# Automatic RF matching box, 1000 W

## Who needs it, and why
Builders of plasma process tools feed an electrode from a 13.56 MHz generator that wants to see 50 ohm. The plasma's impedance is far from that and moves during a run. They need a box beside the chamber that matches the two by itself.

## Targets
- 1000 W continuous at 13.56 MHz.
- Any load of 1 to 4 ohm with a reactance of -45 to +55 ohm.
- Keep the electrode's DC bias, up to 1 kV, away from the generator.
- Retune from any point in the range to any other within 5 s.
- At most 420 x 270 x 165 mm over everything that sticks out, cables excluded.
- At most 7 kg.
- 300 a year.

## It connects to
- Generator cable: N connector, 5/8-24 UNEF.
- Electrode lead: lug for M8, up to 4 mm thick, tightened to 6 N·m. The flange of its shield has four M4 holes on a 48 mm square.
- Tool supply: 24 V DC, 4 A at most, on a 9-way D-sub.
- Tool control: 9-way D-subs for a bias probe and a serial line, and a 25-way D-sub for analog signals.
- A flat plate, with M5 screws.

## Surroundings and safety
- Indoor air, 5 to 40 °C. No cooling water.
- Fingers kept out to IP2X with the lead fitted.
- The generator's interlock loop must open if the cover is lifted or the cooling fails.
- Opened once a year for cleaning, with RF locked out.

## Design

## What the plasma asks of the circuit

**1. An L network with two variable capacitors.** A shunt capacitor on the generator's side sets the resistance. A coil and a second capacitor in series cancel the reactance, and that capacitor also blocks the bias.
- Shunt: C = √((50 − R)/R)/(50ω), so 1 ohm needs 1640 pF and 4 ohm needs 800 pF. I take 200 to 2000 pF.
- Current at 1 ohm: √(1000/1) = 32 A rms, 45 A peak.
- Series arm: with 1.4 µH (119 ohm), the tune capacitor must run from 70 to 193 pF. I take 25 to 250 pF.
- Worst tune voltage: 45 A × 167 ohm = 7.5 kV, plus 1 kV of bias, makes 8.5 kV.

A roller inductor could replace one capacitor, but its sliding contact would carry 32 A.

**2. Vacuum capacitors.** An air capacitor for 8.5 kV at 1 kV/mm needs 0.185 m² of facing plate to reach 193 pF. With a 140 mm rotor that is 24 gaps, about 230 mm long, for one capacitor. Two vacuum capacitors of 55 x 115 mm do the work. They are rated at 1.8 kV (load) and 9 kV (tune) working, and 94 A.

## Fitting it under 165 mm

**3. Capacitors lie side by side.** From the capacitor's fixed end to the back of its motor is 217.5 mm, so upright drives would break the height limit. Lying down, they fit a case of 328 x 202 x 102 mm.

**4. The fan sits on top.** A 120 mm fan doesn't fit a 102 mm wall. On the cover it blows straight down on the coil and capacitors, and the height becomes 146.4 mm with its guard. The RF bay lets air out through 545 holes of 3.8 mm (6200 mm²) in the walls, output panel and divider. I estimate 85 m³/h fitted and 200 W of losses, so the air warms about 7 K.

**5. Aluminium sheet, 1.5 mm.** The sheet parts come to about 1.2 kg in 5052. In steel they would add 2.3 kg and bring the 5.5 kg box to 7.8 kg.

## Keeping RF away from the controls

**6. A divider splits the case.** The RF bay holds coil and capacitors. The control bay holds motors, sensors and the control board. No wire enters the RF bay: the fan's lead runs over the cover and enters above the control bay. Each cross panel is held by ten M3 screws, and the sheet has a clear conversion coat that conducts, so the seams do too.

**7. Vents small, fan opening honeycombed.** The cells under the fan are 10 mm across flats, the largest openings in the case, so a 12 mm finger stays out.

## Carrying 32 A and 5 kV

**8. Coil of 8 mm copper tube.** It has 11.2 turns on a 25 mm mean radius, over 116 mm. With the current on the inner face of the turns (21 mm radius), the solenoid formula gives 1.6 µH in free air. The walls bring it to an estimated 1.4 µH. If current spread evenly round the tube, 1.87 m would have 0.07 ohm and lose 72 W; 5 mm tube would lose 115 W. A slotted PEI comb holds the middle turns at their pitch.

**9. Distances.** The joint of coil and tune capacitor reaches 45 A × 112 ohm = 5 kV peak. The coil's hot turns stay 9.3 mm from the feed rod, which carries only 316 V peak, 9.4 mm from the earthed end of the load capacitor and 11.5 mm from the cover. The tune plate stays 10.5 mm above the floor.

**10. The load capacitor is earthed, the tune capacitor floats.** A 3 mm aluminium bracket takes the load capacitor's drive end to the floor. The tune capacitor is live at both ends, so it hangs on a copper plate and four 50 mm steatite posts.

**11. Output stud keyed in PTFE.** The stud's 16 mm square body sits in a square hole, which takes up the 6 N·m on the lug. With the faces bedded in, the pressure peaks near 6000/(4 × 5.1²/3 × 40) = 4.3 MPa; at first, with 0.1 mm of play a side, the edges take more. PTFE creeps under that, so the hold is still to be proved. Washer and strap both seat on brass, so bolting them up doesn't squeeze the PTFE. Two grooves inside bring the surface path to 16.5 + 8 = 24.5 mm. The strap to the capacitor is cranked and 1 mm thick, so it gives.

## Finding the match

**12. Detector at the input.** A milled housing holds an 8 mm line rod with a wound ferrite ring for current and a pickup ring for voltage. The board on its side turns these into magnitude and phase errors, one for each motor.

**13. Steppers through insulating couplings.** Each capacitor takes 10 turns and 0.2 N·m. NEMA 17 motors hold 0.55 N·m at 2 A, so about 0.41 N·m at the 1.5 A that I give them, and 5 s for full travel means 120 rpm. PEEK hubs with a PTFE disc between them insulate the shafts and take up 1 mm of offset.

**14. Position by potentiometer.** Counting steps alone loses the position when power fails. A ten-turn potentiometer, geared 28 to 42, makes 6.7 turns over the full travel, inside its own stops.

**15. Interlock.** The loop runs through a cover switch, a 60 °C thermostat on the divider and a relay that watches the fan's current.

## Making 300 a year
- **Case, panels, divider, flanges:** turret punched, folded and conversion coated, with pressed-in nuts where needed. One thickness and one bend radius serve all of them. No dedicated press tools.
- **Bracket, copper plate, straps:** laser cut, and folded where needed. Copper gets 10 µm of silver.
- **Coil:** wound tube with flattened, pierced ends. Small holes by the ends let plating rinse out.
- **Detector housing:** milled from 6061. The 38 mm deep pocket has 6.5 mm corners for a stiff cutter.
- **Rods, stud, hubs, insulators:** turned from bar, then milled where they have flats, tongues or a square hole. Gears are hobbed.
- **Bought:** capacitors, motors, potentiometers, fan, guard, connectors, posts, switch, thermostat, fasteners.

## Order of assembly
1. Press nuts and standoffs into the sheet.
2. Build motors, couplings, sensors, switch, thermostat and tune capacitor on the divider; screw it into the chassis.
3. Wire the detector on the bench through its open pocket. Screw it to the divider, which closes the pocket, and add the feed rod.
4. Fit the load capacitor on its bracket, and tighten the capacitor hubs.
5. Fit load strap, comb and coil, then the output stud with its strap, through the open end.
6. Slide the output panel with its insulator over the stud.
7. Fit control board, connectors, end panel and flanges.
8. Plug in the fan with the cover held just off, then screw the cover down.

## Check against the brief
- **1000 W continuous:** to be tested, with temperatures at 40 °C.
- **Load range:** both capacitors have range to spare on calculation, but 1 ohm with +55 ohm depends on the tune voltage below. Coil inductance is to be measured.
- **Bias of 1 kV:** to be tested. With the estimated 1.4 µH the tune capacitor sees 8.5 kV against 9 kV, but each extra 0.1 µH adds 0.4 kV, so the coil's free-air 1.6 µH would already exceed the rating. The capacitor ratings must be confirmed with their maker, and a coil that measures above 1.5 µH must lose turns, with a comb to suit.
- **Retune in 5 s:** to be tested.
- **Size:** met, 380 x 238 x 146.4 mm with output cap, flanges and guard, against 420 x 270 x 165 mm.
- **Mass:** met, about 5.5 kg against 7 kg.
- **300 a year:** processes are chosen; work times are to be worked out.
- **Supply:** budgeted at 3 A; to be tested.
- **Connections:** the connectors match, a 4 mm lug, washers and nut fit on the stud, and the flanges have M5 slots. The 6 N·m is open (see the weak spot), and so is the bore of the shield's flange: it must clear the 54 mm insulator, which the buyer has yet to confirm.
- **IP2X:** met, 10 mm largest opening against a 12 mm finger.
- **Interlock:** provided for cover and heat. The fan relay isn't in the model yet, as the control board is drawn bare; its circuit must be designed. Trip points to be tested.
- **Yearly cleaning:** possible, but 17 screws hold the cover and the fan must be unplugged while the cover is held close. Changing the fan means cutting two ties and taking the plug's housing off the lead.
- **Known weak spot:** PTFE creeps, so the stud's square may loosen in its hole after repeated tightening. It needs a yearly check and, before release, repeated tightening to 6 N·m, also hot. If the square works loose, the insulator must be of a stiffer plastic, such as PEEK.

design.py (build123d, millimetres) builds the pieces and their assembly, and ends with product, the parts list, where each made piece names the folder of its shop programs. Its other words: bodies: what moves as one, the first standing still; joins: how the copies of a body hold; joints: a tree, each at 0 in the pose drawn; holds_by: the pair that keeps a setting, or hand, or load; couples: gears, screws, belts and cables; order: each copy with the way it comes from, and how far; show: about six seconds of the product at work; part_of: the larger machine; yearly: how many are made in a year; spec: the ratings, loads, sizes and flows of such a product; harnesses: wires and cables with their ends, holds and runs, cut to length. Part 1 of 2:

FILE: design.py
"""Automatic RF matching network: 1000 W at 13.56 MHz, air-cooled, an L network with two motor-driven vacuum capacitors."""
import math

from build123d import *


# Case: a U chassis, two end panels, a divider and a cover, all of one thickness
LENGTH, WIDTH, HEIGHT = 328, 202, 102
T, BEND_R = 1.5, 1.5
SETBACK = T + BEND_R
END, SIDE = LENGTH / 2, WIDTH / 2
INNER = SIDE - T
PLAY = 0.25  # a side, between the walls and what goes in between them
LIP_Y = INNER - PLAY
LIP, LIP_SCREW = 15, 8.5
DIVIDER_X = 35  # its face in the control bay
PANEL_LIP_Z, DIVIDER_LIP_Z = (5, 97), (20, 84)  # side lips
PANEL_LIP_Y = 95.5
SEAM_Y, SEAM_Z = (-75.5, 0, 75.5), (31, 75)
ROW_X = (-140.5, -57, DIVIDER_X - LIP_SCREW, 140.5)
COVER_SCREW_Z, ANGLE_SCREW_Z = 91.5, 13
COVER_LIP, RELIEF_W, RELIEF_PAST = 15.5, 2, 0.5
COVER_LIPS = [(-1, -147, 34), (-1, 99, 147), (1, -147, 147)]  # side, from x, to x
ANGLE_FOOT, ANGLE_H = 18, 20
SLOT_L, SLOT_W, SLOT_OUT = 14.5, 6, 11.5
SLOT_X = [88.5 * (k - 1.5) for k in range(4)]
SINK_D, SINK_HOLE = 6, 4
CLEAR = {3: 3.4, 4: 4.5, 6: 6.5}
CLINCH = {3: 4.2, 4: 5.4}
PITCH = {3: 0.5, 4: 0.7, 6: 1, 8: 1.25}
WASHER = {2: (2.2, 5, 0.3), 3: (3.2, 7, 0.5), 4: (4.3, 9, 0.8), 6: (6.4, 12, 1.6), 8: (8.4, 16, 1.6)}  # ISO 7089
LARGE_WASHER = {3: (3.2, 9, 0.8), 8: (8.4, 24, 2)}  # ISO 7093
SPRING = {4: (4.3, 9, 1), 6: (6.4, 10, 1)}  # conical washers, set by 1.5 and 4 N m, drawn flat
LOCK = (8.1, 14.8, 2)  # DIN 127 B, without its split
NUT = {2: (4, 1.6), 4: (7, 3.2), 6: (10, 5.2), 8: (13, 6.8)}  # ISO 4032
PAN_HEAD = {2: (4, 1.6), 3: (5.6, 2.4), 4: (8, 3.1)}  # ISO 7045

# Cooling
VENT_D, VENT_COLUMN, VENT_ROW = 3.8, 4.72, 5.6
FIELD_X, FIELD_Y = 91, 64
STRIP_X, STRIP_Z = -68, 39.5
REAR_STRIP, PANEL_FIELD = (-82, 76), (-35, 51)  # outlets, 18 or more from anything live
GRILLE_AF, GRILLE_COLUMN, GRILLE_ROW = 10, 10, 11.5  # a honeycomb under the fan, three quarters open, keeps RF in
SPARE_FAN_PITCH = 71.5  # seat for an 80 mm fan
FAN_X, FAN_S, FAN_T, FAN_PITCH, FAN_FLANGE, FAN_BORE, FAN_HUB = -63.5, 120, 38, 105, 5, 115.6, 54
FAN_NOTCH = (56, -43)  # for its lead
GUARD_WIRE, GUARD_RISE = 1.6, 4.4
GROMMET_AT, GROMMET_HOLE = (114.5, -42.5, HEIGHT), 6
LEAD_PATH = [(-3.5, -43, 105), (6.5, -56.5, 106), (18.5, -66, 107), (43.5, -69, 107), (79, -59.5, 107), (102, -56.5, 107.5), (110.5, -48.5, 109), GROMMET_AT]
LEAD_D, TIES_AT = 2.8, (0.035, 0.4, 0.81)  # over the twisted pair; shares of its length

# Connector wall
N_X, N_Z, N_WINDOW, N_FLANGE, N_FLANGE_T, N_PITCH = 59.5, 78.5, 35, 32, 2, 24
N_THREAD, N_LENGTH, N_PIN = 15.88, 17.5, 8  # N jack, 5/8-24 UNEF
NULL_X, NULL_Z, NULL_D = 94, (86, 72), 6  # screwdriver holes to the detector's trimmers
DSUB = {9: (16.3, 25), 25: (38.4, 47.04)}  # IEC 60807-3: shell width, screw pitch
DSUB_H, DSUB_CUT, DSUB_BACK, JACK_D, JACK_HOLE, JACK_HEAD = 7.9, 1.2, 8, 2.84, 3.1, 4.75  # jackscrews 4-40 UNC
PORTS = {"power": (9, 122.5, 35.5), "probe": (9, 104.5, 70.5), "serial": (9, 122.5, 70.5), "analog": (25, 140.5, 59.5)}  # ways, x, z
EARTH_AT = (101, -SIDE, 31)

# Detector: a line section in a milled housing, with its board on the side
HOUSING_X, HOUSING_Y, HOUSING_H = (DIVIDER_X, 78), (-LIP_Y, -21), 38
POCKET_Y, POCKET_H, POCKET_DEPTH, POCKET_R = (-85.5, -31), 30, 38, 6.5
LINE_BORE, LEAD_HOLE, LEAD_HOLE_Y, TAP_DEPTH, DRILL_DEPTH = 24, 6, -68, 9.5, 12
HOUSING_SCREWS = [(y, N_Z + z) for y in (-91, -26) for z in (-8, 8)]
DETECTOR_SCREWS = [(y, N_Z + z) for y in (-78, -38.5) for z in (-12, 12)]
DETECTOR_SIZE, DETECTOR_Y, SPACER, PCB_T, PCB_HOLE = (70, 37), -62, 6, 1.6, 3.2
DETECTOR_PLUG, DETECTOR_PADS = (31, -3), [(-6, -4), (-6, 0), (-6, 4)]
ROD_D, ROD_FLAT, ROD_FLAT_W, ROD_SOCKET, LINE_Y = 8, 3, 10, (3, 6), (-96, -28.5)
SUPPORT_Y, SUPPORT_SEAT, SUPPORT_D, SUPPORT_L = -24, 14, 13.8, 12
SUPPORT_BORE, SUPPORT_MOUTH, SUPPORT_DEPTH = 8.3, 10.5, 8
FEED_Y, FEED_STUD, FEED_NECK, TOMMY_D, TOMMY_AT = -45, 7, 6, 3, 160
SLEEVE_Y, SLEEVE_BORE, SLEEVE_STEPS = -60, 8.1, [(16, 2), (13.9, 14), (11.5, 23)]  # diameter, up to
RING_D, RING_WALL, RING_L = 16, 1, 7
CORE, WINDING = (13, 21, 6.4), 0.5
BUSH_HOLE, BUSH_BORE, BUSH_PLAY, BUSH_STEPS = 16, 6.2, 0.5, [(20, 3), (15, 7)]

# RF bay: 200 to 2000 pF in shunt, then 1.4 uH and 25 to 250 pF in series
LOAD, TUNE = (-68, 35), (58, 44)  # the capacitors' axes: y, z
CAP_D, CAP_L, CAP_SHAFT, CAP_OUT, CAP_PCD, CAP_TURNS = 55, 115, 6, 20, 40, 10
POST_D, POST_L, PLATE_T, SHAFT_HOLE = 12, 50, 3, 16
POSTS = [(u, v) for u in (-26, 26) for v in (-19, 19)]  # up, along y
CAP_X = DIVIDER_X - T - POST_L - PLATE_T  # drive ends
FIXED_X = CAP_X - CAP_L  # fixed ends
BRACKET_W, BRACKET_FOOT, BRACKET_R = 54, 38, 4
BRACKET_SCREWS = [(x, y) for x in (18, 31) for y in (-18, 18)]
STRAP_T, LOAD_STRAP_W, STRAP_W, STRAP_JOG = 1, 20, 24, 13
SHROUD_BORE, SHROUD_WALL, SHROUD_L, SHROUD_SLANT = CAP_D - 1, 1.5, 50, 25
COIL_Y, COIL_R, TUBE_D, TUBE_WALL, COIL_TURNS, COIL_EXIT = -7, 25, 8, 1.5, 11, 75
LUG_L, LUG_HOLE, LUG_T, HOT_LEAD = 16, 7.5, 2 * TUBE_WALL, 34
DRAIN_D, DRAIN_AT = 2, 23  # rinse water and air are pumped through these after each plating bath
COLD_LEAD = COIL_Y - LOAD[0] + LUG_HOLE
COIL_RISE = CAP_L + STRAP_T
COIL_PITCH = COIL_RISE / (COIL_TURNS + COIL_EXIT / 360)
COIL_X = FIXED_X - STRAP_T - TUBE_D / 2  # its cold end
COMB_L, COMB_T, COMB_SLOTS, COMB_PLAY, COMB_DEPTH, COMB_TURN = 80, 10, 9, 0.15, 6, 5
COMB_SLOT_W = TUBE_D + 2 * COMB_PLAY
COMB_AT = (COIL_X + COMB_TURN * COIL_PITCH, COIL_Y)
COMB_H = LOAD[1] - COMB_SLOT_W / 2 + COMB_DEPTH - T
COMB_SLANT = math.degrees(math.atan(COIL_PITCH / (2 * math.pi * COIL_R)))
COMB_SCREWS = [(x, 0) for x in (-30, 30)]
HOT_LUG = Vector(COIL_R, HOT_LEAD - LUG_HOLE).rotate(Axis.Z, COIL_EXIT)
EAR = (LOAD[1] + COIL_R - HOT_LUG.X - TUNE[1], COIL_Y + HOT_LUG.Y - TUNE[0])  # the coil's bolt on the tune plate

# Output: an M8 stud for 6 N m, its square body keyed in ribbed PTFE, under the blue cap
OUTPUT, OUTPUT_HOLE, OUTPUT_PCD = (66, 67), 30, 43
SHIELD_PITCH = 48  # four M4 round the stud take the flange of the lead's shield, which is the RF return
INSULATOR_D, INSULATOR_T, BOSS, SPIGOT, SPIGOT_D = 54, SPACER, 22, 18, OUTPUT_HOLE - 0.6
GROOVE_D, GROOVE_W, GROOVES_AT = SPIGOT_D - 4, 3, (-13.5, -7.5, 11.5, 17.5)
STUD_D, STUD_AF, STUD_THREAD, STUD_CHAMFER, STUD_TAP, STUD_DRILL = 8, 16, 26, 0.8, 13, 16
STUD_BODY, STUD_CORNERS, KEY_AF, KEY_R, SPACER_HOLE = SPIGOT + BOSS, 19.4, STUD_AF + 0.2, 3, 6.2
GUARD_CAP_L, GUARD_CAP_WALL, GUARD_CAP_GRIP = 52, 1.6, 0.5
STRAP_X = SPIGOT - END
STRAP_SPAN = math.dist(TUNE, OUTPUT)

# Drives: a NEMA 17 stepper turns each capacitor through an insulating Oldham coupling, and a ten-turn potentiometer reads it at 2 to 3
MOTOR_S, MOTOR_L, MOTOR_PITCH, MOTOR_PILOT, MOTOR_SHAFT, MOTOR_OUT = 42.3, 48, 31, 22, 5, 24
FLAT = 0.5  # depth of the flat on each shaft
MODULE, PINION_TEETH, WHEEL_TEETH, BACKLASH = 1, 28, 42, 0.15
CENTRES = MODULE * (PINION_TEETH + WHEEL_TEETH) / 2
SENSORS = [(LOAD[0] + CENTRES, LOAD[1]), (TUNE[0] - CENTRES, TUNE[1])]
COUPLING_X, COUPLING_D, COUPLING_L, CAP_HUB_L, PINION_W = 27, 25, 16.5, 14, 6
SET_SCREWS_AT, SET_SCREW_L = (11, 7), 8
TONGUE_W, TONGUE_H, KEYWAY_W, DISC_D, DISC_T, END_PLAY = 7.9, 3, 8, 44, 9, 0.25
DISC_X = COUPLING_X - COUPLING_L - END_PLAY
CAP_HUB_X = DISC_X - DISC_T - END_PLAY - CAP_HUB_L
WHEEL_X, WHEEL_W, WHEEL_L, HUB_D, HUB_SCREW_AT = 26.5, 5, 14, 26, 9.5
POT_D, POT_L, POT_BUSH, POT_SHAFT, POT_OUT, POT_HOLE, POT_TURNS = 22.2, 18.6, 9.5, 6.35, 20.6, 9.7, 10

# Interlock: the generator's loop runs through the cover switch, a thermostat and the board's fan relay
SWITCH_Y, SWITCH_PITCH, SWITCH_T, SWITCH_HOLE = 30, 9.5, 6.4, 3.4  # set in its wide holes
SWITCH_TRIP, SWITCH_OVERTRAVEL = 8.8, 0.7
SWITCH_Z = HEIGHT - T - SWITCH_TRIP + SWITCH_OVERTRAVEL
THERMOSTAT_AT, THERMOSTAT_PITCH, THERMOSTAT_EAR = (66, 86), 24, 0.7

# Control board
BOARD_AT, BOARD_SIZE, STANDOFF = (120, 10), (60, 160), 12
BOARD_HOLES = [(x, y) for x in (-25, 25) for y in (-75, 0, 75)]
VH, XH, PH = 3.96, 2.5, 2  # JST pitches; series or ways differ between all headers that one lead can reach
HEADERS = {"load motor": (-25, -55, 4, XH), "load sensor": (-25, -28, 3, XH), "detector": (-25, -15.5, 4, PH), "tune sensor": (-25, 9, 3, PH),
           "interlock": (-25, 22, 5, XH), "tune motor": (-25, 45, 4, XH), "power": (24, -67, 2, VH), "fan": (25, -44, 2, PH), "probe": (25, -30, 3, PH),
           "serial": (25, -15, 3, XH), "analog": (25, 10, 11, XH)}  # pin 1's x and y, ways, pitch
J = {name: f"J{n}" for n, name in enumerate(HEADERS, 1)}
PINS = {"load motor": "LB2 LB1 LA1 LA2", "tune motor": "TB2 TB1 TA1 TA2", "load sensor": "+5V LPOS GND", "tune sensor": "+5V TPOS GND",
        "detector": "+5V GND MAG PHASE", "interlock": "LOOP_A COVER_ON - COVER_ON COOL", "power": "VIN GND", "fan": "+24V FAN", "probe": "BIAS_IN VPP_IN GND",
        "serial": "TX232 RX232 GND", "analog": "LSET_IN TSET_IN MANUAL_IN RFON_IN GND LOUT TOUT TUNED_OUT LOOP_A LOOP_B BIAS_OUT"}

# What holds the wiring: tie bridges lanced from the divider, P-clips on flush studs in the end panel, a tie mount under the cover
BRIDGE_L, BRIDGE_W, BRIDGE_H = 20, 3.5, 3.5
BRIDGES = {"load sensor": (-19, 54, 0), "tune sensor": (4.5, 54, 0), "interlock": (29, 69, 90)}  # y, z, degrees from level
CLIP_W, CLIP_T, CLIP_GAP, CLIP_HOLE, CLIP_REACH, CLIP_STUD_L = 10, 1.2, 0.2, 4.4, 10.5, 10
CLIP_LEGS = 2 * CLIP_T + CLIP_GAP
LOOM_Z, CLIPS = 56, {5: -45, 4: 5}  # bore: y
MOUNT_AT, MOUNT_S, MOUNT_T, MOUNT_H = (137, -20, HEIGHT - T), 19, 1.5, 4.5

X, Y, Z = Vector(1, 0, 0), Vector(0, 1, 0), Vector(0, 0, 1)
UP = (Align.CENTER, Align.CENTER, Align.MIN)


def at(point, axis):
    """A place whose z lies along axis, and whose x points up if it can."""
    return Location(Plane(point, x_dir=X if abs(axis.Z) > 0.9 else Z, z_dir=axis))


def square(pitch, u=0, v=0):
    return [(u + a * pitch / 2, v + b * pitch / 2) for a in (-1, 1) for b in (-1, 1)]


def vents(u, v, columns, du=VENT_COLUMN, dv=VENT_ROW):
    """Staggered holes about u, v; columns gives the number in each."""
    return [(u + (i - (len(columns) - 1) / 2) * du, v + (k - (n - 1) / 2) * dv) for i, n in enumerate(columns) for k in range(n)]


def about(centre, points):
    return [(centre[0] + u, centre[1] + v) for u, v in points]


def on_lip(p, way):
    """The point of a lip's outer face behind a case screw."""
    return p - way * (T + PLAY * abs(way.Y))


def seam(x):
    """The screws round a cross panel: point on the case's outside, outward axis."""
    return [(Vector(x, y, z), way) for z, way in ((0, -Z), (HEIGHT, Z)) for y in SEAM_Y] + [(Vector(x, s * SIDE, z), s * Y) for s in (-1, 1) for z in SEAM_Z]


def row(z):
    return [(Vector(x, s * SIDE, z), s * Y) for s in (-1, 1) for x in ROW_X]


SEAMS = {"Divider": seam(DIVIDER_X - LIP_SCREW), "Output panel": seam(LIP_SCREW - END), "End panel": seam(END - LIP_SCREW), "Cover": row(COVER_SCREW_Z)}
FLOOR_SCREWS = {"bracket": about((CAP_X, LOAD[0]), BRACKET_SCREWS), "comb": about(COMB_AT, COMB_SCREWS)}
CHASSIS_SINKS = [s for screws in SEAMS.values() for s in screws if s[1] != Z] + [(Vector(p), -Z) for points in FLOOR_SCREWS.values() for p in points]
COVER_SINKS = [s for screws in SEAMS.values() for s in screws if s[1] == Z]
ANGLE_SINKS = {s: [(Vector(x, s * T, ANGLE_SCREW_Z), s * Y) for x in ROW_X] for s in (-1, 1)}
JACKS = [(x, -SIDE, z + s * DSUB[ways][1] / 2) for ways, x, z in PORTS.values() for s in (-1, 1)]
STANDOFFS = [(BOARD_AT[0] + x, BOARD_AT[1] + y) for x, y in BOARD_HOLES]
MOTOR_SCREWS = square(MOTOR_PITCH, *LOAD) + square(MOTOR_PITCH, *TUNE)
POST_SCREWS = [(TUNE[0] + v, TUNE[1] + u) for u, v in POSTS]
SWITCH_SCREWS = [(SWITCH_Y + s * SWITCH_PITCH / 2, SWITCH_Z) for s in (-1, 1)]
THERMOSTAT_SCREWS = about(THERMOSTAT_AT, [(s * THERMOSTAT_PITCH / 2, 0) for s in (-1, 1)])
CLIP_STUDS = [(y, LOOM_Z + CLIP_REACH) for y in CLIPS.values()]
OUTPUT_SCREWS = square(OUTPUT_PCD / math.sqrt(2))
SHIELD_SCREWS = square(SHIELD_PITCH, *OUTPUT)
CAP_SCREWS = square(CAP_PCD / math.sqrt(2))
GRILLE = vents(FAN_X, 0, [4, 7, 8, 9, 10, 9, 10, 9, 8, 7, 4], GRILLE_COLUMN, GRILLE_ROW)

# Round holes in the sheet parts: diameter, outward axis, points on the outer face
CHASSIS_HOLES = [
    (VENT_D, -Y, [(x, -SIDE, z) for x, z in vents(STRIP_X, STRIP_Z, [6, 5] * 14 + [6])]),
    (VENT_D, Y, [(x, SIDE, z) for x, z in vents(*REAR_STRIP, [3, 2] * 9 + [3])]),
    *[(CLINCH[3], way, [p]) for p, way in row(ANGLE_SCREW_Z)],
    (CLINCH[3], -Z, [(x, y, 0) for x, y in STANDOFFS]),
    (CLINCH[4], -Y, [EARTH_AT]),
    (NULL_D, -Y, [(NULL_X, -SIDE, z) for z in NULL_Z]),
    (JACK_HOLE, -Y, JACKS)]
COVER_HOLES = [(d, Z, [(x, y, HEIGHT) for x, y in points]) for d, points in (
    (VENT_D, vents(FIELD_X, -FIELD_Y, [5, 6] * 7 + [5])),
    (VENT_D, vents(FIELD_X, 0, [11] + [12, 13] * 6 + [12, 11])),
    (VENT_D, vents(FIELD_X, FIELD_Y, [5, 6] * 7 + [5])),
    (CLINCH[3], square(SPARE_FAN_PITCH, FIELD_X)),
    (CLINCH[4], square(FAN_PITCH, FAN_X)),
    (GROMMET_HOLE, [GROMMET_AT[:2]]))] + [(CLINCH[3], way, [on_lip(p, way)]) for p, way in SEAMS["Cover"]]
PANEL_HOLES = [(CLINCH[3], way, [on_lip(p, way)]) for p, way in seam(-LIP_SCREW)]
END_PANEL_HOLES = PANEL_HOLES + [(4, X, [(0, y, z) for y, z in CLIP_STUDS])]
OUTPUT_PANEL_HOLES = PANEL_HOLES + [(d, X, [(0, -y, z) for y, z in points]) for d, points in (
    (VENT_D, vents(*PANEL_FIELD, [13, 12] * 10 + [13])),
    (OUTPUT_HOLE, [OUTPUT]),
    (CLINCH[3], about(OUTPUT, OUTPUT_SCREWS)),
    (CLINCH[4], SHIELD_SCREWS))]
DIVIDER_HOLES = PANEL_HOLES + [(d, X, [(0, y, z) for y, z in points]) for d, points in (
    (VENT_D, vents(2, 72, [5, 4] * 4 + [5])),
    (VENT_D, vents(-5, 30, [7, 6, 7, 6, 7])),
    (MOTOR_PILOT + 0.2, [LOAD, TUNE]),
    (POT_HOLE, SENSORS),
    (BUSH_HOLE, [(FEED_Y, N_Z)]),
    (SWITCH_HOLE, SWITCH_SCREWS),
    (CLINCH[3], THERMOSTAT_SCREWS),
    (CLEAR[3], MOTOR_SCREWS + HOUSING_SCREWS),
    (CLEAR[4], POST_SCREWS))]


def lip(corner, out, up, length, height, t=T, r=BEND_R):
    """A square bend and its leg; corner is the middle of the sharp outside edge."""
    with BuildPart() as bent:
        with BuildSketch(Plane(corner, x_dir=out, z_dir=out.cross(up))):
            with Locations((-r - t, r + t)):
                Circle(r + t)
                Circle(r, mode=Mode.SUBTRACT)
                Rectangle(r + t, r + t, align=(Align.MIN, Align.MAX), mode=Mode.INTERSECT)
            with Locations((0, r + t)):
                Rectangle(t, height - r - t, align=(Align.MAX, Align.MIN))
        extrude(amount=length / 2, both=True)
    return bent.part


def punches(holes, sinks=()):
    """What the round punches and the countersink take out of a sheet."""
    with BuildPart() as sink:
        Cone(SINK_HOLE / 2, SINK_D / 2, (SINK_D - SINK_HOLE) / 2, align=(Align.CENTER, Align.CENTER, Align.MAX))
        Cylinder(SINK_HOLE / 2, 2 * T)
    return [Solid.make_cylinder(d / 2, T, Plane(p, z_dir=-way)) for d, way, points in holes for p in points] + [at(*s) * sink.part for s in sinks]


def turned(steps, start=0, bore=0):
    """A round piece along z; steps are diameter and the z at which it ends."""
    with BuildPart() as piece:
        for d, end in steps:
            with Locations((0, 0, start)):
                Cylinder(d / 2, end - start, align=UP)
            start = end
        if bore:
            Hole(bore / 2)
    return piece.part


def d_sizes(ways, grow):
    """Width over the sharp corners, height and corner radius of a D-sub's shell, grown all round."""
    return DSUB[ways][0] + 0.9 + 2.4 * grow, DSUB_H + 2 * grow, 2.4 + grow


def d_shape(ways, grow=0):
    """A D-sub's shell outline, with sides at 10 degrees."""
    wide, high, r = d_sizes(ways, grow)
    with BuildSketch() as outline:
        Trapezoid(wide, high, 80)
        fillet(outline.vertices(), r)
    return outline.sketch


def make_chassis():
    with BuildPart() as chassis:
        Box(LENGTH, WIDTH - 2 * SETBACK, T, align=UP)
        add([lip((0, s * SIDE, 0), s * Y, Z, LENGTH, HEIGHT) for s in (-1, 1)])
        with BuildSketch(Plane.XZ.offset(INNER)):
            with Locations((N_X, N_Z)):
                Rectangle(N_WINDOW, N_WINDOW)
            for ways, x, z in PORTS.values():
                with Locations((x, z)):
                    add(d_shape(ways, DSUB_CUT), rotation=90)
        extrude(amount=T, mode=Mode.SUBTRACT)
        add(punches(CHASSIS_HOLES, CHASSIS_SINKS), mode=Mode.SUBTRACT)
    return chassis.part


def make_cover():
    with BuildPart() as cover:
        with BuildSketch(Plane.XY.offset(HEIGHT - T)):
            Rectangle(LENGTH, 2 * LIP_Y)
            for s, a, b in COVER_LIPS:
                with Locations(((a + b) / 2, s * LIP_Y)):
                    Rectangle(b - a, 2 * SETBACK, mode=Mode.SUBTRACT)
                with Locations((a - RELIEF_W / 2, s * LIP_Y), (b + RELIEF_W / 2, s * LIP_Y)):
                    Rectangle(RELIEF_W, 2 * (SETBACK + RELIEF_PAST), mode=Mode.SUBTRACT)
            with Locations(GRILLE):
                RegularPolygon(GRILLE_AF / 2, 6, major_radius=False, mode=Mode.SUBTRACT)
        extrude(amount=T)
        add([lip(((a + b) / 2, s * LIP_Y, HEIGHT), s * Y, -Z, b - a, COVER_LIP) for s, a, b in COVER_LIPS])
        add(punches(COVER_HOLES, COVER_SINKS), mode=Mode.SUBTRACT)
    return cover.part


def cross_panel(lip_z, holes):
    """A pan across the chassis: its outer face on x = 0, four lips toward -x."""
    with BuildPart() as panel:
        with Locations((-T / 2, 0, HEIGHT / 2)):
            Box(T, 2 * PANEL_LIP_Y, HEIGHT - 2 * T - 2 * SETBACK)
        with Locations((-T / 2, 0, sum(lip_z) / 2)):
            Box(T, 2 * (LIP_Y - SETBACK), lip_z[1] - lip_z[0])
        add([lip((0, 0, z), out, -X, 2 * PANEL_LIP_Y, LIP) for z, out in ((T, -Z), (HEIGHT - T, Z))])
        add([lip((0, s * LIP_Y, sum(lip_z) / 2), s * Y, -X, lip_z[1] - lip_z[0], LIP) for s in (-1, 1)])
        add(punches(holes), mode=Mode.SUBTRACT)
    return panel.part


def make_end_panel():
    return cross_panel(PANEL_LIP_Z, END_PANEL_HOLES)


def make_output_panel():
    return cross_panel(PANEL_LIP_Z, OUTPUT_PANEL_HOLES)


def make_divider():
    with BuildPart() as ramp:
        with BuildSketch(Plane.XZ):
            Trapezoid(BRIDGE_L, BRIDGE_H, 45, align=(Align.CENTER, Align.MIN))
        extrude(amount=BRIDGE_W / 2, both=True)
    with BuildPart() as divider:
        add(cross_panel(DIVIDER_LIP_Z, DIVIDER_HOLES))
        for x, mode in ((0, Mode.ADD), (-T, Mode.SUBTRACT)):
            add([Plane.YZ.offset(x) * Pos(y, z) * Rot(0, 0, turn) * ramp.part for y, z, turn in BRIDGES.values()], mode=mode)
    return divider.part


def mounting_angle(s):
    """Its back on y = 0, its slotted foot toward side s."""
    with BuildPart() as angle:
        with BuildSketch():
            with Locations((0, s * (ANGLE_FOOT + SETBACK) / 2)):
                Rectangle(LENGTH, ANGLE_FOOT - SETBACK)
            with Locations([(x, s * SLOT_OUT) for x in SLOT_X]):
                SlotOverall(SLOT_L, SLOT_W, mode=Mode.SUBTRACT)
        extrude(amount=T)
        add(lip((0, 0, 0), -s * Y, Z, LENGTH, ANGLE_H))
        add(punches([], ANGLE_SINKS[s]), mode=Mode.SUBTRACT)
    return angle.part


def make_front_angle():
    return mounting_angle(-1)


def make_rear_angle():
    return mounting_angle(1)


def make_load_bracket():
    """Carries the load capacitor's drive end on x = 0 and earths it to the floor."""
    bend = PLATE_T + BRACKET_R
    with BuildPart() as bracket:
        with BuildSketch(Plane.YZ):
            with Locations((0, bend)):
                Rectangle(BRACKET_W, LOAD[1] - T - bend, align=(Align.CENTER, Align.MIN))
            with Locations((0, LOAD[1] - T)):
                Circle(BRACKET_W / 2)
                Circle(SHAFT_HOLE / 2, mode=Mode.SUBTRACT)
                with Locations(CAP_SCREWS):
                    Circle(CLEAR[4] / 2, mode=Mode.SUBTRACT)
        extrude(amount=PLATE_T)
        split(bisect_by=Plane.XY.offset(bend))
        add(lip((0, 0, 0), -Z, X, BRACKET_W, BRACKET_FOOT, PLATE_T, BRACKET_R))
        with Locations(BRACKET_SCREWS):
            Hole(CLINCH[3] / 2)
    return bracket.part


def make_tune_plate():
    """The tune capacitor's live drive end, with an ear for the coil."""
    with BuildPart() as plate:
        with BuildSketch() as outline:
            RectangleRounded(2 * POSTS[-1][0] + POST_D, 2 * POSTS[-1][1] + POST_D, POST_D / 2)
            SlotCenterPoint(Vector(EAR) * 0.7, EAR, 2 * LUG_HOLE)
            fillet(outline.vertices().sort_by_distance(Vector(EAR) * 0.72)[:2], 3)
            Circle(SHAFT_HOLE / 2, mode=Mode.SUBTRACT)
            with Locations(POSTS + CAP_SCREWS):
                Circle(CLEAR[4] / 2, mode=Mode.SUBTRACT)
            with Locations(EAR):
                Circle(CLEAR[6] / 2, mode=Mode.SUBTRACT)
        extrude(amount=PLATE_T)
    return plate.part


FEED_ON_STRAP = (N_Z - LOAD[1], FEED_Y - LOAD[0])


def make_load_strap():
    """Joins the feed rod to the load capacitor."""
    with BuildPart() as strap:
        with BuildSketch():
            SlotCenterPoint(Vector(FEED_ON_STRAP) / 2, FEED_ON_STRAP, LOAD_STRAP_W)
            Circle(CLEAR[6] / 2, mode=Mode.SUBTRACT)
            with Locations(FEED_ON_STRAP):
                Circle(CLEAR[4] / 2, mode=Mode.SUBTRACT)
        extrude(amount=STRAP_T)
    return strap.part


def make_capacitor_shroud():
    """Stretched over the load capacitor's live end, which lies behind the vents; its slanted end overhangs on their side."""
    with BuildPart() as shroud:
        add(turned([(SHROUD_BORE + 2 * SHROUD_WALL, SHROUD_L)], -SHROUD_L, SHROUD_BORE))
        split(bisect_by=Plane.XY.rotated((-SHROUD_SLANT, 0, 0)), keep=Keep.BOTTOM)
    return shroud.part


def make_output_strap():
    """A cranked strap that gives, so that the stud doesn't strain the capacitor."""
    rise = FIXED_X - STRAP_X
    with BuildPart() as strap:
        with BuildSketch(Plane.XZ) as side:
            Polygon((-STRAP_W, 0), (STRAP_JOG, 0), (STRAP_JOG, rise - STRAP_T), (STRAP_SPAN + STRAP_W, rise - STRAP_T), (STRAP_SPAN + STRAP_W, rise),
                    (STRAP_JOG - STRAP_T, rise), (STRAP_JOG - STRAP_T, STRAP_T), (-STRAP_W, STRAP_T), align=None)
            for corner, r in (((STRAP_JOG, 0), 2), ((STRAP_JOG - STRAP_T, rise), 2), ((STRAP_JOG, rise - STRAP_T), 1), ((STRAP_JOG - STRAP_T, STRAP_T), 1)):
                fillet(side.vertices().sort_by_distance(corner)[0], r * STRAP_T)
        extrude(amount=STRAP_W, both=True)
        with BuildSketch():
            SlotCenterPoint((STRAP_SPAN / 2, 0), (STRAP_SPAN, 0), STRAP_W)
        extrude(amount=rise, mode=Mode.INTERSECT)
        with Locations((0, 0), (STRAP_SPAN, 0)):
            Hole(CLEAR[6] / 2)
    return strap.part


def coil_lead(length):
    """A straight end along z, pressed flat toward +y and pierced."""
    wide, round_to = math.pi * (TUBE_D - TUBE_WALL) / 2 + TUBE_WALL, length - LUG_L - 1.2 * TUBE_D
    side = (TUBE_D - LUG_T) / 2
    with BuildPart() as lead:
        for wall, mode in ((0, Mode.ADD), (TUBE_WALL, Mode.SUBTRACT)):
            Cylinder(TUBE_D / 2 - wall, round_to, align=UP, mode=mode)
            with BuildSketch(Plane.XY.offset(round_to)):
                SlotOverall(TUBE_D - 2 * wall + 0.1, TUBE_D - 2 * wall + 0.05)
            with BuildSketch(Plane((0, side, length - LUG_L))):
                SlotOverall(wide - 2 * wall, max(LUG_T - 2 * wall, 0.1))
            loft(mode=mode)
        with BuildSketch(Plane((0, side, length - LUG_L))):
            SlotOverall(wide, LUG_T)
        extrude(amount=LUG_L)
        with Locations(at((0, 0, length - LUG_HOLE), Y)):
            Hole(CLEAR[6] / 2)
        with Locations(at((0, 0, length - DRAIN_AT), Y)):
            Hole(DRAIN_D / 2)
    return lead.part


def make_coil():
    with BuildPart() as coil:
        with BuildSketch(Plane.XZ):
            with Locations((COIL_R, 0)):
                Circle(TUBE_D / 2)
                Circle(TUBE_D / 2 - TUBE_WALL, mode=Mode.SUBTRACT)
        sweep(path=Edge.make_helix(COIL_PITCH, COIL_RISE, COIL_R), is_frenet=True)
        add(Plane((COIL_R, 0, 0), x_dir=X, z_dir=-Y) * coil_lead(COLD_LEAD))
        add(Rot(0, 0, COIL_EXIT) * (Plane((COIL_R, 0, COIL_RISE), x_dir=-X, z_dir=Y) * coil_lead(HOT_LEAD)))
    return coil.part


def make_coil_comb():
    """Stands on the floor, keeps the pitch of the coil's middle turns and takes their weight in a knock."""
    with BuildPart() as comb:
        Box(COMB_L, COMB_T, COMB_H, align=UP)
        with BuildSketch(Plane.XY.offset(COMB_H)):
            with GridLocations(COIL_PITCH, 0, COMB_SLOTS, 1):
                Rectangle(COMB_SLOT_W, 2 * COMB_T, rotation=-COMB_SLANT)
        extrude(amount=-COMB_DEPTH, mode=Mode.SUBTRACT)
        add([at(p, -Z) * tapped(3) for p in COMB_SCREWS], mode=Mode.SUBTRACT)
    return comb.part


def gear(teeth):
    """An involute spur gear at 20 degrees, with a tooth on +x."""
    pitch_r = MODULE * teeth / 2
    base, root, tip = pitch_r * math.cos(math.radians(20)), pitch_r - 1.25 * MODULE, pitch_r + MODULE
    involute = lambda r: math.tan(math.acos(min(base / r, 1))) - math.acos(min(base / r, 1))
    half = lambda r: (math.pi * MODULE / 2 - BACKLASH) / (2 * pitch_r) + involute(pitch_r) - involute(r)
    flank = [(r * math.cos(half(r)), r * math.sin(half(r))) for r in (max(base, root), pitch_r, tip)]
    with BuildSketch() as tooth:
        with BuildLine():
            Polyline((root - 1, 0), (root - 1, flank[0][1]), flank[0])
            ThreePointArc(flank)
            Line(flank[-1], (flank[-1][0], 0))
            mirror(about=Plane.XZ)
        make_face()
    with BuildSketch() as wheel:
        Circle(root)
        with PolarLocations(0, teeth):
            add(tooth.sketch)
    return wheel.sketch


def oldham_hub(length, bore, screw_at):
    """A hub with a sunk set screw on +x, and a tongue along x across its end."""
    with BuildPart() as hub:
        with BuildSketch(Plane.XY.offset(length)):
            Circle(COUPLING_D / 2)
            Rectangle(2 * COUPLING_D, TONGUE_W, mode=Mode.INTERSECT)
        extrude(amount=TONGUE_H)
        Cylinder(COUPLING_D / 2, length, align=UP)
        Hole(bore / 2)
        with Locations(at((0, 0, screw_at), X)):
            Cylinder(2, COUPLING_D, align=UP, mode=Mode.SUBTRACT)
    return hub.part


def make_coupling():
    """The motor's half, which carries the sensor's pinion."""
    with BuildPart() as coupling:
        add(oldham_hub(COUPLING_L, MOTOR_SHAFT, SET_SCREWS_AT[0]))
        extrude(gear(PINION_TEETH), PINION_W, dir=Z)
        Hole(MOTOR_SHAFT / 2)
    return coupling.part


def make_coupling_disc():
    """Slides on both tongues to take up 1 mm of offset, and puts 50 mm of surface between the live shaft and screw and the earthed ones."""
    with BuildPart() as disc:
        Cylinder(DISC_D / 2, DISC_T, align=UP)
        with Locations(Rot(0, 0, 90), (0, 0, DISC_T)):
            Box(2 * DISC_D, KEYWAY_W, 2 * TONGUE_H, mode=Mode.SUBTRACT)
    return disc.part


def make_coupling_hub():
    """The capacitor's half."""
    return oldham_hub(CAP_HUB_L, CAP_SHAFT, SET_SCREWS_AT[1])


def make_sensor_wheel():
    with BuildPart() as wheel:
        Cylinder(HUB_D / 2, WHEEL_L, align=UP)
        extrude(gear(WHEEL_TEETH), WHEEL_W, dir=Z)
        Hole(POT_SHAFT / 2)
        with Locations(at((0, 0, HUB_SCREW_AT), X)):
            Cylinder(2, HUB_D, align=UP, mode=Mode.SUBTRACT)
    return wheel.part


def make_output_insulator():
    """The grooves give 24 mm of creepage inside and 29 outside; spacers in the flange take the screws' force."""
    with BuildPart() as insulator:
        add(turned([(SPIGOT_D, 0), (INSULATOR_D, INSULATOR_T), (SPIGOT_D, BOSS)], -SPIGOT))
        with BuildSketch(*[Plane.XY.offset(z) for z in GROOVES_AT]):
            Circle(INSULATOR_D / 2)
            Circle(GROOVE_D / 2, mode=Mode.SUBTRACT)
        extrude(amount=GROOVE_W / 2, both=True, mode=Mode.SUBTRACT)
        with BuildSketch(Plane.XY.offset(-SPIGOT)):
            RectangleRounded(KEY_AF, KEY_AF, KEY_R)
        extrude(amount=STUD_BODY, mode=Mode.SUBTRACT)
        with Locations(OUTPUT_SCREWS):
            Hole(SPACER_HOLE / 2)
    return insulator.part


def relief(d):
    """A thread's relief at a shoulder, too narrow for a washer to drop into: diameter, width."""
    return round(d - 1.4 * PITCH[d], 1), 1.5 if d > 6 else 1.2


def make_output_stud():
    """The strap is bolted to z = 0 and the outer washer seats on the shoulder, so neither joint squeezes the PTFE."""
    neck, wide = relief(STUD_D)
    with BuildPart() as stud:
        with BuildSketch():
            Rectangle(STUD_AF, STUD_AF)
            Circle(STUD_CORNERS / 2, mode=Mode.INTERSECT)
        extrude(amount=STUD_BODY)
        add(turned([(neck, STUD_BODY + wide), (STUD_D, STUD_BODY + STUD_THREAD)], STUD_BODY))
        chamfer(stud.edges().sort_by(Axis.Z)[-1], STUD_CHAMFER)
        with Locations(at((0, 0, 0), -Z)):
            Hole(3, STUD_TAP)
            Hole((6 - PITCH[6]) / 2, STUD_DRILL)
    return stud.part


FEED_L = N_X - ROD_FLAT - FIXED_X
BUSH_X = DIVIDER_X - T - BUSH_STEPS[0][1]
FEED_NECK_L = N_X - ROD_FLAT - BUSH_X + BUSH_PLAY


def make_feed_rod():
    """Carries the input from the detector to the load strap; its shoulder lies on z = 0, and its step keeps the bush in the divider."""
    neck, wide = relief(4)
    with BuildPart() as rod:
        add(turned([(4, -wide), (neck, 0), (FEED_NECK, FEED_NECK_L), (ROD_D, FEED_L)], -FEED_STUD))
        chamfer(rod.edges().sort_by(Axis.Z)[0], 0.5)
        with Locations((0, 0, FEED_L)):
            Hole(2, TAP_DEPTH + 1)
            Hole((4 - PITCH[4]) / 2, DRILL_DEPTH + 1)
        with Locations(at((0, 0, TOMMY_AT), X)):
            Hole(TOMMY_D / 2)
    return rod.part


def make_line_rod():
    """The detector's inner conductor, soldered on the socket's pin."""
    with BuildPart() as rod:
        Cylinder(ROD_D / 2, LINE_Y[1] - LINE_Y[0], align=UP)
        Hole(ROD_SOCKET[0] / 2, ROD_SOCKET[1])
        with Locations(at((0, -ROD_FLAT, FEED_Y - LINE_Y[0]), -Y)):
            Box(ROD_FLAT_W, ROD_D, ROD_D, align=UP, mode=Mode.SUBTRACT)
            Hole(2)
    return rod.part


def make_line_sleeve():
    return turned(SLEEVE_STEPS, bore=SLEEVE_BORE)


def make_line_support():
    """A cup on the line rod's free end, so that tightening the feed rod doesn't bend the socket's pin."""
    with BuildPart() as cup:
        Cylinder(SUPPORT_D / 2, SUPPORT_L, align=UP)
        with Locations((0, 0, SUPPORT_L)):
            CounterSinkHole(SUPPORT_BORE / 2, SUPPORT_MOUTH / 2, SUPPORT_DEPTH, 90)
    return cup.part


def make_pickup_ring():
    """With the line rod it forms the 2 pF of the voltage sample."""
    return turned([(RING_D, RING_L)], bore=RING_D - 2 * RING_WALL)


def make_feed_bush():
    return turned(BUSH_STEPS, bore=BUSH_BORE)


def make_ferrite_core():
    return turned([(CORE[1], WINDING + CORE[2])], WINDING, CORE[0])


def make_current_winding():
    """32 turns round the core."""
    wall = (CORE[1] - CORE[0]) / 2
    with BuildPart() as winding:
        with BuildSketch(Plane.XZ):
            with Locations(((CORE[0] + CORE[1]) / 4, CORE[2] / 2 + WINDING)):
                RectangleRounded(wall + 2 * WINDING, CORE[2] + 2 * WINDING, WINDING)
                Rectangle(wall, CORE[2], mode=Mode.SUBTRACT)
        revolve()
        with Locations((0, -(CORE[0] + CORE[1]) / 4)):
            Box(3, wall / 2, 4 * WINDING, mode=Mode.SUBTRACT)
    return winding.part


def tapped(d):
    """A blind tapped hole, going down from z = 0."""
    return turned([(d - PITCH[d], -TAP_DEPTH), (d, 0)], -DRILL_DEPTH)


def make_detector_housing():
    """It is fitted out and wired on the bench through its open pocket, which the divider then closes."""
    with BuildPart() as housing:
        with Locations((sum(HOUSING_X) / 2, sum(HOUSING_Y) / 2, N_Z)):
            Box(HOUSING_X[1] - HOUSING_X[0], HOUSING_Y[1] - HOUSING_Y[0], HOUSING_H)
        with BuildSketch(Plane.YZ.offset(DIVIDER_X)):
            with Locations((sum(POCKET_Y) / 2, N_Z)):
                RectangleRounded(POCKET_Y[1] - POCKET_Y[0], POCKET_H, POCKET_R)
        extrude(amount=POCKET_DEPTH, mode=Mode.SUBTRACT)
        with Locations(at((N_X, -LIP_Y, N_Z), -Y)):
            Hole(LINE_BORE / 2, LIP_Y + POCKET_Y[0] + 2)
            Hole(SUPPORT_SEAT / 2, LIP_Y + SUPPORT_Y)
        add([at((x, -LIP_Y, z), -Y) * tapped(3) for x, z in square(N_PITCH, N_X, N_Z)], mode=Mode.SUBTRACT)
        add([at((DIVIDER_X, y, z), -X) * tapped(3) for y, z in HOUSING_SCREWS], mode=Mode.SUBTRACT)
        for d, points in ((3, DETECTOR_SCREWS), (LEAD_HOLE, [(LEAD_HOLE_Y, N_Z)])):
            with Locations([at((HOUSING_X[1], y, z), X) for y, z in points]):
                Hole(d / 2, HOUSING_X[1] - DIVIDER_X - POCKET_DEPTH)
    return housing.part


def board(size, holes):
    with BuildPart() as bare:
        with BuildSketch():
            Rectangle(*size)
            with Locations(holes):
                Circle(PCB_HOLE / 2, mode=Mode.SUBTRACT)
        extrude(amount=PCB_T)
    return bare.part


DETECTOR_HOLES = [(y - DETECTOR_Y, z - N_Z) for y, z in DETECTOR_SCREWS]


def make_detector_board():
    return board(DETECTOR_SIZE, DETECTOR_HOLES)


def make_control_board():
    return board(BOARD_SIZE, BOARD_HOLES)


# Bought parts
def d_shaft(d, start, end, flat):
    """A shaft with a flat toward +x over the last part of its length."""
    with BuildPart() as shaft:
        add(turned([(d - 0.02, end)], start))
        with Locations((d / 2 - FLAT, 0, end)):
            Box(d, d, flat, align=(Align.MIN, Align.CENTER, Align.MAX), mode=Mode.SUBTRACT)
    return shaft.part


def make_vacuum_capacitor():
    """Drive end on z = 0 with four M4, ceramic waist, fixed end with one M6."""
    with BuildPart() as capacitor:
        add(turned([(CAP_D, 0.4 * CAP_L), (0.9 * CAP_D, 0.7 * CAP_L), (CAP_D, CAP_L)]))
        fillet(capacitor.edges().filter_by(GeomType.CIRCLE).group_by(SortBy.RADIUS)[-1], 2)
        Hole(CAP_SHAFT / 2 + 0.03, 12.2)
        with Locations(CAP_SCREWS):
            Hole(2, 8)
        with Locations((0, 0, CAP_L)):
            Hole(3, 8)
    return capacitor.part


MOTOR_OUTLET = Vector(0, MOTOR_S / 2 + 2, 5 - MOTOR_L)  # the bush round its four leads


def make_motor():
    with BuildPart() as motor:
        with Locations((0, 0, -MOTOR_L)):
            Box(MOTOR_S, MOTOR_S, MOTOR_L, align=UP)
        chamfer(motor.edges().filter_by(Axis.Z), 4.5)
        with Locations(MOTOR_OUTLET):
            Box(9, 2, 5, align=(Align.CENTER, Align.MAX, Align.CENTER))
        Cylinder(MOTOR_PILOT / 2, 2, align=UP)
        Hole(MOTOR_SHAFT / 2 + 0.03, 10.2)
        with Locations(square(MOTOR_PITCH)):
            Hole(1.5, 4.5)
    return motor.part


POT_LUGS = [(POT_D / 2 + 3, 0, z) for z in (-5, -10, -15)]


def make_potentiometer():
    with BuildPart() as pot:
        add(turned([(POT_D, 0), (POT_BUSH, 8)], -POT_L))
        Hole(POT_SHAFT / 2 + 0.03, 8.2)
        with Locations(POT_LUGS):
            Box(4, 2.5, 0.5, align=(Align.MAX, Align.CENTER, Align.CENTER))
    return pot.part


def make_ceramic_post():
    with BuildPart() as post:
        Cylinder(POST_D / 2, POST_L, align=UP)
        with Locations(at((0, 0, 0), -Z), (0, 0, POST_L)):
            CounterSinkHole(2, 2.4, 10, 90)
    return post.part


SWITCH_LUGS = [(x, -9.3, SWITCH_T / 2) for x in (-8, 0.8, 8)]


def make_cover_switch():
    with BuildPart() as switch:
        with Locations((0, 2.2)):
            Box(19.8, 10.2, SWITCH_T, align=UP)
        with GridLocations(SWITCH_PITCH, 0, 2, 1):
            Hole(2.35 / 2)
        with Locations(SWITCH_LUGS):
            Box(0.5, 6.4, 3.2, align=(Align.CENTER, Align.MIN, Align.CENTER))
    return switch.part


def make_switch_lever():
    tip = HEIGHT - T - SWITCH_Z
    with BuildPart() as lever:
        with BuildSketch(Plane.XY.offset(SWITCH_T / 2)):
            Polygon((-9.2, 7.3), (-8, 7.3), (-8, 7.5), (7.4, tip - 0.3), (7.4, tip), (-9.2, 7.75), align=None)
        extrude(amount=1.8, both=True)
    return lever.part


THERMOSTAT_TABS = [(0, y, 20) for y in (-6, 6)]


def make_thermostat():
    """A half-inch snap disc, its sensing face on z = 0."""
    with BuildPart() as thermostat:
        with BuildSketch():
            Circle(10)
            SlotCenterToCenter(THERMOSTAT_PITCH, 8, rotation=90)
            with GridLocations(0, THERMOSTAT_PITCH, 1, 2):
                Circle(CLEAR[3] / 2, mode=Mode.SUBTRACT)
        extrude(amount=THERMOSTAT_EAR)
        Cylinder(7.5, 11, align=UP)
        with Locations(THERMOSTAT_TABS):
            Box(6.3, 0.8, 9, align=(Align.CENTER, Align.CENTER, Align.MAX))
    return thermostat.part


def make_fan_frame():
    flare = FAN_FLANGE - 0.5
    with BuildPart() as frame:
        with BuildSketch(Plane.XY, Plane.XY.offset(FAN_T - FAN_FLANGE)) as flange:
            Rectangle(FAN_S, FAN_S)
            chamfer(flange.vertices(), 3.5)
            fillet(flange.vertices(), 3)
        extrude(amount=FAN_FLANGE)
        Cylinder(FAN_S / 2 - 0.2, FAN_T, align=UP)
        Hole(FAN_BORE / 2)
        with BuildPart(mode=Mode.SUBTRACT):  # the inlet flares into the corners
            with Locations((0, 0, FAN_T - flare)):
                Cone(FAN_BORE / 2, 66, flare, align=UP)
                Box(FAN_BORE + 1, FAN_BORE + 1, flare, align=UP, mode=Mode.INTERSECT)
        with BuildSketch(Plane.XY.offset(FAN_T)):  # cored corners round the screw bosses
            RectangleRounded(FAN_S - 4, FAN_S - 4, 4)
            Circle(68, mode=Mode.SUBTRACT)
            with Locations(square(FAN_PITCH)):
                Circle(6, mode=Mode.SUBTRACT)
        extrude(amount=-3, mode=Mode.SUBTRACT)
        with BuildSketch():
            with Locations(FAN_NOTCH):
                Rectangle(4, 5)
                Rectangle(5, 1.6, align=(Align.MIN, Align.CENTER))
        extrude(amount=FAN_T, mode=Mode.SUBTRACT)
        Cylinder(FAN_HUB / 2, 4.5, align=UP)
        for turn in (-35, 55):
            Box(FAN_BORE + 1, 4.6, 4.5, rotation=(0, 0, turn), align=UP)
        Cylinder(4, 24, align=UP)  # bearing tube
        with Locations(square(FAN_PITCH)):
            Hole(4.3 / 2)
    return frame.part


def make_fan_rotor():
    low, high, tip = 4.9, FAN_T - 2, FAN_BORE / 2 - 1.5
    with BuildPart() as blade:
        for r, lean in ((FAN_HUB / 2 - 6, 50), (tip + 1, 30)):
            c, s = math.cos(math.radians(lean)), math.sin(math.radians(lean))
            half = (high - low - 3) / s / 2
            with BuildSketch(Plane((r, 0, (low + high) / 2), (0, c, s), X)):
                with BuildLine():
                    ThreePointArc((-half, 0), (0, half * 0.14 + 1.3), (half, 0))
                    ThreePointArc((half, 0), (0, half * 0.14), (-half, 0))
                make_face()
        loft()
        Cylinder(tip, FAN_T, align=UP, mode=Mode.INTERSECT)
    with BuildPart() as rotor:
        add(turned([(FAN_HUB, high)], low))
        fillet(rotor.edges().sort_by(Axis.Z)[-1], 1)
        with PolarLocations(0, 5):
            add(blade.part)
        Hole(4.05, 24.1)
    return rotor.part


def bent_wire(points, radius):
    with BuildPart() as wire:
        with BuildLine() as path:
            FilletPolyline(points, radius=radius)
        with BuildSketch(Plane(points[0], z_dir=points[1] - points[0])):
            Circle(GUARD_WIRE / 2)
        sweep(path=path.line)
    return wire.part


def make_finger_guard():
    polar = lambda r, angle, z: Vector(r, 0, z).rotate(Axis.Z, angle)
    eye, foot, over, under = FAN_PITCH / math.sqrt(2), GUARD_WIRE / 2, GUARD_RISE + 1.2, GUARD_RISE - 1.2
    leg = [(eye - 4, foot + 0.3), (eye - 8, foot + 0.3), (eye - 14, over)]
    loop = [(54, 22), (63, 18), (63, 5.5)]
    with BuildPart() as guard:
        with Locations((0, 0, GUARD_RISE)):
            for k in range(8):
                Torus(8 + 6.9 * k, GUARD_WIRE / 2)
        with PolarLocations(0, 2):
            add(bent_wire([polar(r, 45, z) for r, z in leg] + [Vector(1.5, 0, over)] + [polar(r, -45, z) for r, z in leg[::-1]], 4))
        with PolarLocations(0, 4, 45):
            add(bent_wire([polar(r, a, under) for r, a in loop] + [polar(57, 0, under)] + [polar(r, -a, under) for r, a in loop[::-1]], 2.5))
        with Locations([(x, y, foot) for x, y in square(FAN_PITCH)]):
            Torus(3.7, GUARD_WIRE / 2)
    return guard.part


def make_grommet():
    with BuildPart() as grommet:
        add(turned([(9, -T), (GROMMET_HOLE, 0), (9, 1.5)], -T - 1.5, 4))
        fillet(grommet.edges().filter_by(GeomType.CIRCLE).group_by(SortBy.RADIUS)[-1], 0.6)
    return grommet.part

def make_lead_bush():
    """Slit, with a barb that springs out behind the housing's wall."""
    wall = HOUSING_X[1] - DIVIDER_X - POCKET_DEPTH + 0.2
    with BuildPart() as bush:
        add(turned([(LEAD_HOLE - 0.1, 0), (9, 1)], -wall))
        with Locations(at((0, 0, -wall), -Z)):
            Cone(LEAD_HOLE / 2 + 0.35, LEAD_HOLE / 2 - 0.3, 1.5, align=UP)
            Box(1.2, 9, 8, mode=Mode.SUBTRACT)
            Box(9, 1.2, 8, mode=Mode.SUBTRACT)
        Hole(2.1)
    return bush.part


def make_cable_tie():
    with BuildPart() as tie:
        Cylinder(2.5, 2.5)
        with Locations((3.4, 0)):
            Box(3.4, 4.5, 4.5)
        with Locations((4.2, 0)):
            Box(3, 2, 3, mode=Mode.SUBTRACT)
        Hole(LEAD_D / 2)
    return tie.part


def make_tie_mount():
    """Its adhesive face on z = 0; the tie passes under the saddle along x."""
    with BuildPart() as mount:
        with BuildSketch():
            RectangleRounded(MOUNT_S, MOUNT_S, 1.5)
        extrude(amount=MOUNT_T)
        Box(4, 8, MOUNT_H, align=UP)
        with Locations((0, 0, MOUNT_T)):
            Box(MOUNT_S, 4, 2, align=UP, mode=Mode.SUBTRACT)
    return mount.part


def make_loom_clip(bore):
    """A P-clip, shut, on z = 0: the loom runs along y and the legs point to +x."""
    with BuildPart() as clip:
        with BuildSketch():
            SlotCenterToCenter(2 * CLIP_REACH, CLIP_W)
        extrude(amount=CLIP_LEGS)
        split(bisect_by=Plane.YZ)
        with Locations(at((0, 0, bore / 2 + CLIP_T), Y)):
            Cylinder(bore / 2 + CLIP_T, CLIP_W)
            Hole(bore / 2)
        with Locations((CLIP_REACH, 0, CLIP_T)):
            Box(2 * CLIP_REACH, CLIP_W, CLIP_GAP, align=UP, mode=Mode.SUBTRACT)
            Hole(CLIP_HOLE / 2)
    return clip.part


def make_n_socket():
    with BuildPart() as socket:
        with BuildSketch():
            RectangleRounded(N_FLANGE, N_FLANGE, 1.5)
            with Locations(square(N_PITCH)):
                Circle(CLEAR[3] / 2, mode=Mode.SUBTRACT)
        extrude(amount=N_FLANGE_T)
        add(turned([(16.4, 5), (15.8, 9.5), (14.4, 10.5), (N_THREAD, N_LENGTH - 1.8), (13.8, N_LENGTH)]))
        Hole(8.06 / 2)
        with Locations((0, 0, N_LENGTH)):
            Hole(8.6 / 2, 2)
    return socket.part


def make_n_contact():
    with BuildPart() as contact:
        add(turned([(2.9, 0), (3.04, N_LENGTH - 4)], -N_PIN))
        with Locations((0, 0, N_LENGTH - 4)):
            Hole(0.83, 5.4)
    return contact.part


def d_sub_contacts(ways):
    long = (ways + 1) // 2
    return [(2.77 * (k - (n - 1) / 2), y) for n, y in ((long, -1.42), (long - 1, 1.42)) for k in range(n)]


def make_d_sub_shell(ways, plug=False):
    """The flange's front lies on z = 0, behind the wall."""
    pitch, grow = DSUB[ways][1], 0.65 * plug
    with BuildPart() as shell:
        with BuildSketch():
            RectangleRounded(pitch + 5.9, 12.5, 1)
        extrude(amount=-1)
        extrude(d_shape(ways, grow), 6.2, dir=Z)
        extrude(d_shape(ways, 1.2), 4.5, dir=-Z)
        extrude(d_shape(ways, grow - 0.4), 6.2, dir=Z, mode=Mode.SUBTRACT)
        extrude(d_shape(ways, -0.4), 4.5, dir=-Z, mode=Mode.SUBTRACT)
        with GridLocations(pitch, 0, 2, 1):
            Cylinder(2.4, 4, align=(Align.CENTER, Align.CENTER, Align.MAX))
            Hole(JACK_D / 2)
    return shell.part


def make_d_sub_insert(ways, plug=False):
    with BuildPart() as insert:
        extrude(Pos(0, 0, -5) * d_shape(ways, -0.4), 5.5 if plug else 11.2, dir=Z)
        with Locations([(x, y, -DSUB_BACK) for x, y in d_sub_contacts(ways)]):
            Cylinder(0.5, DSUB_BACK + 5.5 * plug, align=UP)
        if not plug:
            with Locations([(x, y, 6.2) for x, y in d_sub_contacts(ways)]):
                Hole(0.55, 5)
    return insert.part


def make_output_cap():
    with BuildPart() as cap:
        Cylinder((INSULATOR_D - GUARD_CAP_GRIP) / 2 + GUARD_CAP_WALL, GUARD_CAP_L, align=UP)
        fillet(cap.edges().sort_by(Axis.Z)[-1], 4)
        offset(amount=-GUARD_CAP_WALL, openings=cap.faces().sort_by(Axis.Z)[0])
    return cap.part


def hexagon(flats, height, bore=0, shank=0, length=0):
    """A nut, a bolt or a jackscrew, standing on z = 0."""
    with BuildPart() as piece:
        with BuildSketch():
            RegularPolygon(flats / 2, 6, major_radius=False)
            if bore:
                Circle(bore / 2, mode=Mode.SUBTRACT)
        extrude(amount=height)
        if shank:
            add(turned([(shank, 0), (flats - 1, 0.5)], -length))
    return piece.part


def make_screw(d, length, sunk=False):
    """Cross-recessed: pan head ISO 7045, or countersunk ISO 7046."""
    head, top = (SINK_D, 0) if sunk else PAN_HEAD[d]
    with BuildPart() as screw:
        add(turned([(d, 0)], -length))
        if sunk:
            Cone(d / 2, head / 2, (head - d) / 2, align=(Align.CENTER, Align.CENTER, Align.MAX))
        else:
            Cylinder(head / 2, top, align=UP)
            fillet(screw.edges().sort_by(Axis.Z)[-1], 0.6 * top)
        with BuildSketch(Plane.XZ, Plane.YZ):
            Polygon((-0.55 * d, top), (0, top - 0.65 * d), (0.55 * d, top), align=None)
        extrude(amount=0.12 * d, both=True, mode=Mode.SUBTRACT)
    return screw.part


def make_set_screw(length):
    with BuildPart() as screw:
        add(turned([(4, 0)], -length))
        chamfer(screw.edges().sort_by(Axis.Z)[0], 0.5)
        with BuildSketch():
            RegularPolygon(1, 6, major_radius=False)
        extrude(amount=-2, mode=Mode.SUBTRACT)
    return screw.part


def washer(bore, d, thick):
    return turned([(d, thick)], bore=bore)


# Places
def across(x, points, axis=-X):
    return [at((x, y, z), axis) for y, z in points]


def level(z, points, axis=Z):
    return [at((x, y, z), axis) for x, y in points]


DRIVES, FAN_SCREWS, COIL_BOLT = [LOAD, TUNE], square(FAN_PITCH, FAN_X), about(TUNE, [EAR[::-1]])
MOTOR_PLACES, POT_PLACES = across(DIVIDER_X, DRIVES), across(DIVIDER_X, SENSORS)
PORT_PLACES = {name: at((x, -INNER, z), -Y) for name, (ways, x, z) in PORTS.items()}
N_PLACE = at((N_X, -LIP_Y, N_Z), -Y)
